People who keep a few bottles of wine at home want them lying level, so that the corks stay wet, and within reach on a sideboard or table. They need a free-standing wine rack for six bottles. Still and sparkling bottles of different widths will lie side by side, and each must settle in its place without rolling. The rack must stand steady with any of its places filled.

It is sold online and sent by parcel. The buyer puts it together by hand, without tools, and can take it apart again for storage. It lives in heated rooms, where the air is dry in winter and damper in summer. Buyers want a warm brown colour that suits older furniture.

| Need | Target or limit |
| --- | --- |
| Yearly volume | 300 racks |
| Bottles to fit | 750 ml; 75 to 105 mm across, up to 320 mm long, up to 1.65 kg full |
| Empty rack | At most 400 mm wide, 400 mm high and 200 mm deep; bottles may project at front and rear |
| Empty mass | At most 2 kg |
| Load | Six full bottles; proof load 20 kg |
| Hand leaning on the top | 100 N downwards |
| Putting together | No push above 150 N |
| Footing | No rocking on a flat table |
| Parcel, inside | 600 x 250 x 50 mm |
| Making cost | Under 85 dollars |

The designer's answer:

## What six bottles ask of the rack

Six bottles of 1.65 kg weigh 9.9 kg, or 97 N. The proof load is about twice that. The harsher local case is a hand: 100 N on one top edge may land on a thin, unsupported piece.

A bottle's neck is thinner than its body, so its centre of mass lies nearer the base than half its length. For a 320 mm bottle that is under 160 mm. A rack 180 mm deep therefore holds every bottle stably with its base level with the rear edge, and stays inside the 200 mm limit. The necks overhang and serve as handles.

## Making round bottles lie still

| Layout | Result | Verdict |
| --- | --- | --- |
| Upright grid, three cells by two | Compact, but needs seven panels and 12 crossings. A 75 mm bottle can roll 30 mm on the floor of a 105 mm cell | Loses |
| Grid at 45 degrees, six closed cells | Every bottle lies in a V, but the width is 0.707 x (5 x 111.5 + 2 x 28.5 + 6) = 439 mm | Too wide |
| Grid at 45 degrees, four closed cells and two open cradles | Six panels, nine crossings; 0.707 x (503 + 6) = 360 mm wide and high | Chosen |

Three panels run each way. In each direction the middle one is long and the outer two are short. The upper ends of the long panels form the outer walls of the cradles. Each V wall takes 0.707 x 16.2 = 11.4 N from the heaviest bottle.

The cells are 105.5 mm clear, for the 105 mm bottle. With 6 mm sheet the pitch is 111.5 mm.

## Four feet in one plane

The rack stands on the lower ends of both long panels and the lower tips of two short ones. At 45 degrees these lie level only if a long panel is exactly two pitches longer than a short one: 280 + 2 x 111.5 = 503 mm. The outer feet are about 351 mm apart. A cradle bottle lies only 79 mm from the centre line, so one bottle on one side cannot tip the rack sideways.

## Sheet that is light but survives a hand

| Sheet | Result |
| --- | --- |
| Steel, 1 mm | About 0.37 m² x 7.85 kg/m² = 2.9 kg: too heavy |
| Acrylic, 6 mm | 2.24 litres x 1.19 = 2.7 kg: too heavy |
| Solid wood | Moves across its width with the seasons, and can split beside a slot |
| Beech plywood, 9 mm | About 2.3 kg: too heavy |
| Beech plywood, 6 mm | 2.24 litres x 0.68 = 1.52 kg: chosen |

The weak place is a short panel's tip, 25.5 mm wide beside a 90 mm deep slot. A 100 N push straight down puts 71 N across its face. At the tip's corner the stress is 71 x 90 / (25.5 x 6² / 6) = 42 N/mm², averaged over the plies. With five equal plies, the three that run along the tip carry 79% of the bending, so the face plies see about 53 N/mm². I estimate their strength at 88. The same tip in 4 mm sheet would average 94.

This needs the short panels' face grain along their slots. Turned the other way, the two inner plies would carry the load alone, at about 120 N/mm².

The long panels bend lengthwise, so their grain runs lengthwise. A push at the middle of an upper end gives 71 x 137 / (90 x 6² / 6) = 18 N/mm² where the outer slot leaves half the depth.

## Joints that hold without glue

A glued rack will not go into a 50 mm parcel. Screws and brackets add cost and need tools. Cross-lap slots need neither: each panel is slotted to half its depth, and the slot ends meet when the edges are flush. The only way out is along the rack's depth, which is level, so the bottles' weight does not pull a joint apart.

A plain slot can slip when the empty rack is tipped. A slot tight along its whole length would jam, and a pinch at its closed end would crush the wood, because nothing can spring there. So the slots are 6.04 mm wide, and those that grip have a shallow waist over 20 mm near the mouth, where the panel opens like a clothes peg.

| Crossing | Narrowest gap | Estimated opening stiffness | Push at friction 0.3 |
| --- | --- | --- | --- |
| Long to long, two waisted slots | 5.88 mm | 650 N/mm | 650 x 0.12 x 0.3 x 2 walls x 2 slots = 94 N |
| Short panel at two corners, four waisted slots | 5.72 mm | 140 N/mm | 140 x 0.28 x 0.3 x 2 walls x 4 slots = 94 N |

Only five of the nine crossings grip. The long panels hold each other as a cross, and the short ones as a ring. The slot ends at the other four crossings shut the cross in the ring both ways, so those slots stay plain and add little to the last push.

## Cutting 1,800 panels a year

| Piece | Per rack | Material | Process |
| --- | --- | --- | --- |
| Long panel, 503 x 180 mm | 2 | 6 mm beech plywood, grain lengthwise | Laser cut, faces stained brown |
| Short panel, 280 x 180 mm | 4 | Same sheet, grain along the slots | Laser cut, faces stained brown |
| Slippery strip, 178 x 25 mm | 10 | Brown PTFE-coated glass-cloth tape, 0.13 mm | Cut to length, stuck on after staining: three on each long panel, one on each short one |

A punching die does not pay at 300 racks. A router leaves round slot ends, which would stop the mating panel short unless relieved. A laser cuts square ends and needs no tooling. Its dark edges suit the brown stain.

The fit depends on sheet thickness. Each sheet is sanded even within 0.1 mm and gauged, and slots and pitch are set to its thickest spot. All six panels of a rack come from one sheet. The stain soaks in; a lacquer film could use up the 0.04 mm of play. Slot mouths have 0.5 mm lead-ins, and panel corners a 1 mm radius.

The plywood, stain, slippery strips and packing are bought.

## Putting it together

1. Hold one long panel with its slots to the front. Like every panel, it leans with its strips on top and nearer its upper end.
2. Push the other long panel into its middle slot from the front, slots to the rear.
3. Push two short panels from the rear onto the second long panel, by their middle slots.
4. Push the last two short panels in from the front, each evenly over three panels.
5. Press all edges flush and stand the rack on its feet.

## Check against the brief

| Target | Verdict |
| --- | --- |
| 300 a year | Met: 1,800 panels are about 35 a week, easy work for one laser, with no tooling to pay off |
| Bottles to fit | To be tested with a 105 mm gauge: the cells are 105.5 mm clear, but the slippery strips take 0.13 mm and a bowed panel could use up the other 0.37 mm |
| No rolling; steady with any places filled | Met at rest: each bottle lies level in its V, at most 79 mm off the centre line, with the outer feet at 176 mm, and its centre of mass is under 160 mm along the 180 mm depth. Not shown while a bottle is drawn out, which needs the pull test below |
| Empty rack | Met: 360 x 360 x 180 mm, within 400 x 400 x 200 mm |
| Mass | Met: 1.53 kg with the strips, of 2 kg allowed |
| Six bottles, 20 kg proof | To be tested. With all 200 N on the outer feet, each leg sees 18 N/mm² at its first crossing |
| 100 N hand load | To be tested: about 53 N/mm² in a short tip, or 61 if the sheet is only 5.5 mm thick, plus under 10 from the waist's spring. A push at a long panel's corner also twists it |
| Push under 150 N | To be tested, as is the pull to take it apart: about 94 N estimated for dry panels. In damp summer air the sheet swells: each 0.01 mm adds 650 x 0.01 x 0.3 x 4 = 8 N at the centre, and beyond 0.04 mm the plain slots bind too. Damp panels must be tried, and the slots widened if they need over 150 N |
| No rocking | To be tested: the four feet lie in one plane by geometry, but a bowed panel could lift one |
| Parcel | Met: the stack is 503 x 180 x 37 mm with the strips, plus paper, in 600 x 250 x 50 mm |
| Making cost | Not costed. One sheet material, two outlines, one tape and no fasteners serve it, but plywood, laser time, staining, tape and packing must be priced against the 85 dollars before release |

Weak spots, all still open:

- On a spot 0.1 mm thin, the centre grip falls to about 16 N. A dry season can take the rest, so the rack is carried level or from beneath. To cure this, the sheet must be sanded closer than 0.1 mm, or the centre waist made deeper and springier.
- Play lets a lap turn 0.04 / 6 = 0.4 degrees, and up to 1.3 degrees on a thin spot if the tighter laps allow it. The footing and proof load must be tried on such a rack, and the sheet held closer if it leans or rocks.
- Nothing stops a bottle lengthwise except friction. Knocking a filled rack must show whether it needs a stop.
- Dragging out the last bottle can tip the rack. On bare plywood, at friction 0.3, the pull is 6.9 N. On the axis of a 105 mm bottle in a cradle it acts 337 mm up, or 2.3 N·m, while the rack's own weight resists with 14.9 x 90 = 1.3 N·m. A bare rack can tip once the bottle's centre is within about 60 mm of the front edge, or about 27 mm in the top closed cell. In the two side cells the pull acts 180 mm up, and its 1.2 N·m is all that a rack of 5.5 mm sheet can resist. A cradle bottle should be lifted out, and the rack steadied for the others. Every place but the lowest therefore has a slippery strip on each V wall, to bring friction under 0.3 x 1.2 / 2.3 = 0.16, as a rack of 5.5 mm sheet resists with only 1.2 N·m. Glue doesn't hold on plain PTFE, so the strips are glass cloth with a PTFE face, bought with adhesive on the back. I estimate 0.1 for the PTFE, which cuts the pull to 2.3 N and its moment to 0.8 N·m. Before release, a pull test with labelled bottles must prove it; the strips take 0.13 mm of the closed cells' 0.5 mm and leave less friction to hold a bottle lengthwise.

design.py (build123d, millimetres) builds the pieces and their assembly, and ends with product, the parts list, where each made piece names the folder of its shop programs. Its other words: bodies: what moves as one, the first standing still; joins: how the copies of a body hold; joints: a tree, each at 0 in the pose drawn; loose: taken away before the rest moves; order: each copy with the way it comes from, and how far; show: about six seconds of the product at work; prop: only held or worked on; carries: the load of its use; yearly: how many are made in a year; spec: the ratings, loads, sizes and flows of such a product.

FILE: design.py
"""Six-bottle wine rack: six slotted plywood panels, cross-lapped into a grid that stands at 45 degrees."""
from math import radians, sin

from build123d import *


# Panels
# Beech plywood, with its face grain along a long panel and along the slots of a short one.
# A rack is cut from one sheet, sanded even within 0.1 and gauged; slots and pitch follow the gauged size.
SHEET = 6                               # at its thickest spot; sheets of 5.5 to 6 are used
DEPTH = 180                             # front to rear; the necks overhang
LARGEST_BOTTLE = 105
CELL = LARGEST_BOTTLE + 0.5             # clear square
PITCH = CELL + SHEET
SHORT = 280
LONG = SHORT + 2 * PITCH                # brings all four feet into one plane
CORNER_R = 1
LEAN = 45

# Cross-lap slots, dry
SLOTS = 3
PLAY = 0.04                             # over the sheet's thickest spot
SLOT_WIDTH = SHEET + PLAY
SLOT_DEPTH = DEPTH / 2                  # slot ends meet when the edges are flush
LEAD_IN = 0.5                           # chamfer at each slot's mouth

# A slot that grips has a shallow waist at its mouth, where the panel springs open like a peg; a pinch is the interference there
WAIST_LENGTH = 20
CENTRE_PINCH = 0.12                     # a long panel's middle slot opens at about 650 N/mm
CORNER_PINCH = 0.28                     # a short panel's tip bends aside at about 140 N/mm
LONG_PINCHES = (0, CENTRE_PINCH, 0)
SHORT_PINCHES = (CORNER_PINCH, 0, CORNER_PINCH)

# Slippery strips, on the panels' upper faces where bottles of any width touch; every place but the lowest has two
SMALLEST_BOTTLE = 75
STRIP = 0.13                            # thickness, taken from the closed cells' clearance
STRIP_WIDTH = 25
STRIP_LENGTH = DEPTH - 2                # just short of the panel's edges
STRIP_X = SHEET / 2 + (SMALLEST_BOTTLE + LARGEST_BOTTLE) / 4      # up the panel from the middle of a slot

# Bottles, 750 ml, which the rack only holds: (radius, height) outlines; glass, wine and cork as one solid
FOIL = 0.3
SPARKLING_R, SPARKLING_LENGTH, SPARKLING_BODY = 44, 300, 100
SPARKLING_SHOULDER = [(SPARKLING_R, SPARKLING_BODY), (37, 138), (24, 180), (17, 225), (15, 255)]
SPARKLING_CORK = [(17, 259), (17, 269), (15, 275), (16, 285), (16, SPARKLING_LENGTH)]
HOOD_LENGTH = 100
SPARKLING_OVERHANG = 85                 # of the neck, beyond the rack's front
WINE_R, WINE_LENGTH, WINE_BODY = 38, 300, 195
WINE_SHOULDER = [(WINE_R, WINE_BODY), (34, 207), (21, 217), (16, 228)]
WINE_NECK = [(14, 280), (15, 282), (15, 291), (14, 293), (15, 295), (15, WINE_LENGTH)]
CAPSULE_LENGTH = 52
WINE_OVERHANG = 73
HEEL_R, LIP_R = 8, 3

# Places
CENTRE_Z = (LONG + SHEET) / 2 * sin(radians(LEAN))
STEP = PITCH * sin(radians(LEAN))       # from a crossing to the next, both across and up


def swell(pinch):
    """One wall of a slot's waist: two flat arcs along y, from the origin."""
    with BuildSketch() as lens:
        with BuildLine():
            SagittaArc((0, 0), (0, WAIST_LENGTH), (PLAY + pinch) / 2)
            mirror(about=Plane.YZ)
        make_face()
    return lens.sketch


def panel(length, pinches):
    """A flat panel about its middle, with its slots open toward -y."""
    slots = GridLocations(PITCH, 0, SLOTS, 1).local_locations
    with BuildPart() as part:
        with BuildSketch() as outline:
            RectangleRounded(length, DEPTH, CORNER_R)
            with Locations((0, (SLOT_DEPTH - DEPTH) / 2)), Locations(slots):
                Rectangle(SLOT_WIDTH, SLOT_DEPTH, mode=Mode.SUBTRACT)
            mouths = outline.vertices().group_by(Axis.Y)[0].sort_by(Axis.X)[1:-1]
            chamfer(mouths, LEAD_IN)
            for slot, pinch in zip(slots, pinches):
                if pinch:
                    with Locations(slot * Pos(0, LEAD_IN - DEPTH / 2)), GridLocations(SLOT_WIDTH, 0, 2, 1):
                        add(swell(pinch))
        extrude(amount=SHEET / 2, both=True)
    return part.part


def make_long_panel():
    return panel(LONG, LONG_PINCHES)


def make_short_panel():
    return panel(SHORT, SHORT_PINCHES)


def make_slippery_strip():
    """A strip of tape about its middle, with its sticky side on z = 0."""
    with BuildPart() as part:
        Box(STRIP_WIDTH, STRIP_LENGTH, STRIP, align=(Align.CENTER, Align.CENTER, Align.MIN))
    return part.part


def bottle(shoulder, neck, grow=0):
    """A full, corked bottle standing on z = 0; grow gives the outside of its foil."""
    shoulder = [(r + grow, z) for r, z in shoulder]
    neck = [(r + grow, z + grow) for r, z in neck]
    with BuildPart() as part:
        with BuildSketch(Plane.XZ) as section:
            with BuildLine():
                Spline(shoulder, tangents=[(0, 1), (0, 1)])
                Polyline(shoulder[-1], *neck, (0, neck[-1][1]), (0, 0), (shoulder[0][0], 0), shoulder[0])
            make_face()
            fillet(section.vertices().group_by(Axis.Y)[0].sort_by(Axis.X)[-1], HEEL_R)
            fillet(section.vertices().group_by(Axis.Y)[-1].sort_by(Axis.X)[-1], LIP_R + grow)
        revolve(axis=Axis.Z)
    return part.part


def foil(shoulder, neck, length):
    """The foil that is crimped over a bottle's cork and neck."""
    with BuildPart() as part:
        add(bottle(shoulder, neck, FOIL))
        split(bisect_by=Plane.XY.offset(neck[-1][1] - length))
        add(bottle(shoulder, neck), mode=Mode.SUBTRACT)
    return part.part


def make_sparkling_bottle():
    return bottle(SPARKLING_SHOULDER, SPARKLING_CORK)


def make_foil_hood():
    return foil(SPARKLING_SHOULDER, SPARKLING_CORK, HOOD_LENGTH)


def make_wine_bottle():
    return bottle(WINE_SHOULDER, WINE_NECK)


def make_capsule():
    return foil(WINE_SHOULDER, WINE_NECK, CAPSULE_LENGTH)


def lying(x, z, radius, length, overhang):
    """The middle of the base of a bottle that lies in the V above the crossing at x, z."""
    return [x, length - overhang - DEPTH / 2, z + (radius + STRIP + SHEET / 2) / sin(radians(LEAN))]


SPARKLING_AT = lying(STEP, CENTRE_Z + STEP, SPARKLING_R, SPARKLING_LENGTH, SPARKLING_OVERHANG)
WINE_AT = lying(-STEP, CENTRE_Z - STEP, WINE_R, WINE_LENGTH, WINE_OVERHANG)

if __name__ == "__main__":
    long_panel, short_panel = make_long_panel(), make_short_panel()
    strip = make_slippery_strip()
    rising = Location((0, 0, CENTRE_Z), (0, -LEAN, 0))          # slots open to the front
    falling = Location((0, 0, CENTRE_Z), (0, LEAN, 180))        # slots open to the rear
    in_cradle = Location(SPARKLING_AT, (90, 0, 0))
    in_cell = Location(WINE_AT, (90, 0, 0))
    assembly = Compound(children=[
        rising * long_panel,  # Long panel-1
        falling * long_panel,  # Long panel-2
        rising * Location((0, 0, PITCH)) * short_panel,  # Short panel-1
        rising * Location((0, 0, -PITCH)) * short_panel,  # Short panel-2
        falling * Location((0, 0, PITCH)) * short_panel,  # Short panel-3
        falling * Location((0, 0, -PITCH)) * short_panel,  # Short panel-4
        rising * Location((STRIP_X - PITCH, 0, SHEET / 2)) * strip,  # Slippery strip-1
        rising * Location((STRIP_X, 0, SHEET / 2)) * strip,  # Slippery strip-2
        rising * Location((STRIP_X + PITCH, 0, SHEET / 2)) * strip,  # Slippery strip-3
        falling * Location((STRIP_X - PITCH, 0, SHEET / 2)) * strip,  # Slippery strip-4
        falling * Location((STRIP_X, 0, SHEET / 2)) * strip,  # Slippery strip-5
        falling * Location((STRIP_X + PITCH, 0, SHEET / 2)) * strip,  # Slippery strip-6
        rising * Location((STRIP_X, 0, SHEET / 2 + PITCH)) * strip,  # Slippery strip-7
        rising * Location((STRIP_X, 0, SHEET / 2 - PITCH)) * strip,  # Slippery strip-8
        falling * Location((STRIP_X, 0, SHEET / 2 + PITCH)) * strip,  # Slippery strip-9
        falling * Location((STRIP_X, 0, SHEET / 2 - PITCH)) * strip,  # Slippery strip-10
        in_cradle * make_sparkling_bottle(),  # Sparkling bottle-1
        in_cradle * make_foil_hood(),  # Foil hood-1
        in_cell * make_wine_bottle(),  # Wine bottle-1
        in_cell * make_capsule(),  # Capsule-1
    ])

RISING = ["Long panel-1", "Short panel-1", "Short panel-2"]
FALLING = ["Long panel-2", "Short panel-3", "Short panel-4"]
STRIPS = [f"Slippery strip-{n}" for n in range(1, 11)]
UNDER_STRIPS = ["Long panel-1"] * 3 + ["Long panel-2"] * 3 + RISING[1:] + FALLING[1:]      # the panel under each strip
STAIN = "acacia"                        # beech stained brown, with edges left dark by the laser
HAND = 100                              # newtons
FRONT, REAR, UP, DOWN = [0, -1, 0], [0, 1, 0], [0, 0, 1], [0, 0, -1]

product = {
    "name": "Six-bottle slotted plywood wine rack",
    "yearly": 300,
    "pieces": {
        "Long panel": {"folder": "long_panel", "material": "plywood", "finish": STAIN},
        "Short panel": {"folder": "short_panel", "material": "plywood", "finish": STAIN},
        "Slippery strip": {"bought": "self-adhesive PTFE-coated glass-cloth tape, brown, 25 x 0.13 mm", "material": "glass",
                           "finish": "#6f4a33 paint", "grams": 1},      # woven glass; the brown coat is its PTFE face
        "Sparkling bottle": {"bought": "sparkling wine bottle 750 ml, full", "material": "glass",
                             "finish": "#3d5a48 paint", "grams": 1650, "prop": True},
        "Foil hood": {"bought": "sparkling wine bottle 750 ml, full", "material": "aluminium 1050-H14",
                      "finish": "gold", "grams": 3, "prop": True},      # gold-coloured lacquer
        "Wine bottle": {"bought": "wine bottle 750 ml, full", "material": "glass",
                        "finish": "#15141b paint", "grams": 1250, "prop": True},
        "Capsule": {"bought": "wine bottle 750 ml, full", "material": "PVC",
                    "finish": "#2e3d66 plastic", "grams": 1, "prop": True},
    },
    "bodies": {
        "rack": RISING + FALLING + STRIPS,
        "sparkling": ["Sparkling bottle-1", "Foil hood-1"],
        "wine": ["Wine bottle-1", "Capsule-1"],
    },
    # The long panels grip each other as a cross, and the short ones as a ring; the other four laps' slot ends shut the cross in the ring
    "joins": [[RISING[0], FALLING[0], "press"]] + [[a, b, "press"] for a in RISING[1:] for b in FALLING[1:]]
             + [[strip, under, "glue"] for strip, under in zip(STRIPS, UNDER_STRIPS)],
    "joints": [      # each bottle lies free in its V and is taken out by hand; one straight way out
        {"name": "lift out", "type": "slide", "on": "rack", "moves": "sparkling", "at": SPARKLING_AT,
         "axis": UP, "range": [0, CELL], "loose": True},
        {"name": "draw out", "type": "slide", "on": "rack", "moves": "wine", "at": WINE_AT,
         "axis": FRONT, "range": [0, WINE_LENGTH - WINE_OVERHANG], "loose": True},
    ],
    "order": [
        {"put": ["Long panel-1"]},
        {"put": STRIPS[:3], "from": UP, "travel": STRIP_WIDTH},      # all strips are stuck on before packing; here they follow their panels
        {"put": ["Long panel-2"], "from": FRONT, "travel": DEPTH},
        {"put": STRIPS[3:6], "from": UP, "travel": STRIP_WIDTH},
        {"put": ["Short panel-1", "Short panel-2"], "from": REAR, "travel": DEPTH},
        {"put": STRIPS[6:8], "from": UP, "travel": STRIP_WIDTH},
        {"put": ["Short panel-3", "Short panel-4"], "from": FRONT, "travel": DEPTH},
        {"put": STRIPS[8:], "from": UP, "travel": STRIP_WIDTH},
        {"put": ["Wine bottle-1", "Capsule-1"], "from": FRONT, "travel": WINE_LENGTH},
        {"put": ["Sparkling bottle-1", "Foil hood-1"], "from": UP, "travel": CELL},
    ],
    "show": [
        {"move": {"draw out": WINE_LENGTH - WINE_OVERHANG}, "seconds": 1.5},
        {"move": {"draw out": 0}, "seconds": 1.5},
        {"move": {"lift out": CELL}, "seconds": 1.5},
        {"move": {"lift out": 0}, "seconds": 1.5},
    ],
    "carries": [{"on": RISING + FALLING, "newtons": 100}],      # six full sparkling wine bottles
    "spec": {
        "size": [round(2 * CENTRE_Z), DEPTH, round(2 * CENTRE_Z)],      # the empty rack
        "grams": 1530,
        "loads": [
            {"on": "Long panel-1", "newtons": 200, "way": DOWN, "at": [0, 0, CENTRE_Z]},      # proof load
            {"on": "Long panel-2", "newtons": HAND, "way": DOWN, "at": [SHEET - CENTRE_Z, 0, 2 * CENTRE_Z - SHEET]},      # on a cradle's wall
            {"on": "Short panel-1", "newtons": HAND, "way": DOWN, "at": [CENTRE_Z - 2 * STEP - SHEET, SHEET - DEPTH / 2, 2 * CENTRE_Z - SHEET]},      # on a top tip
        ],
    },
}
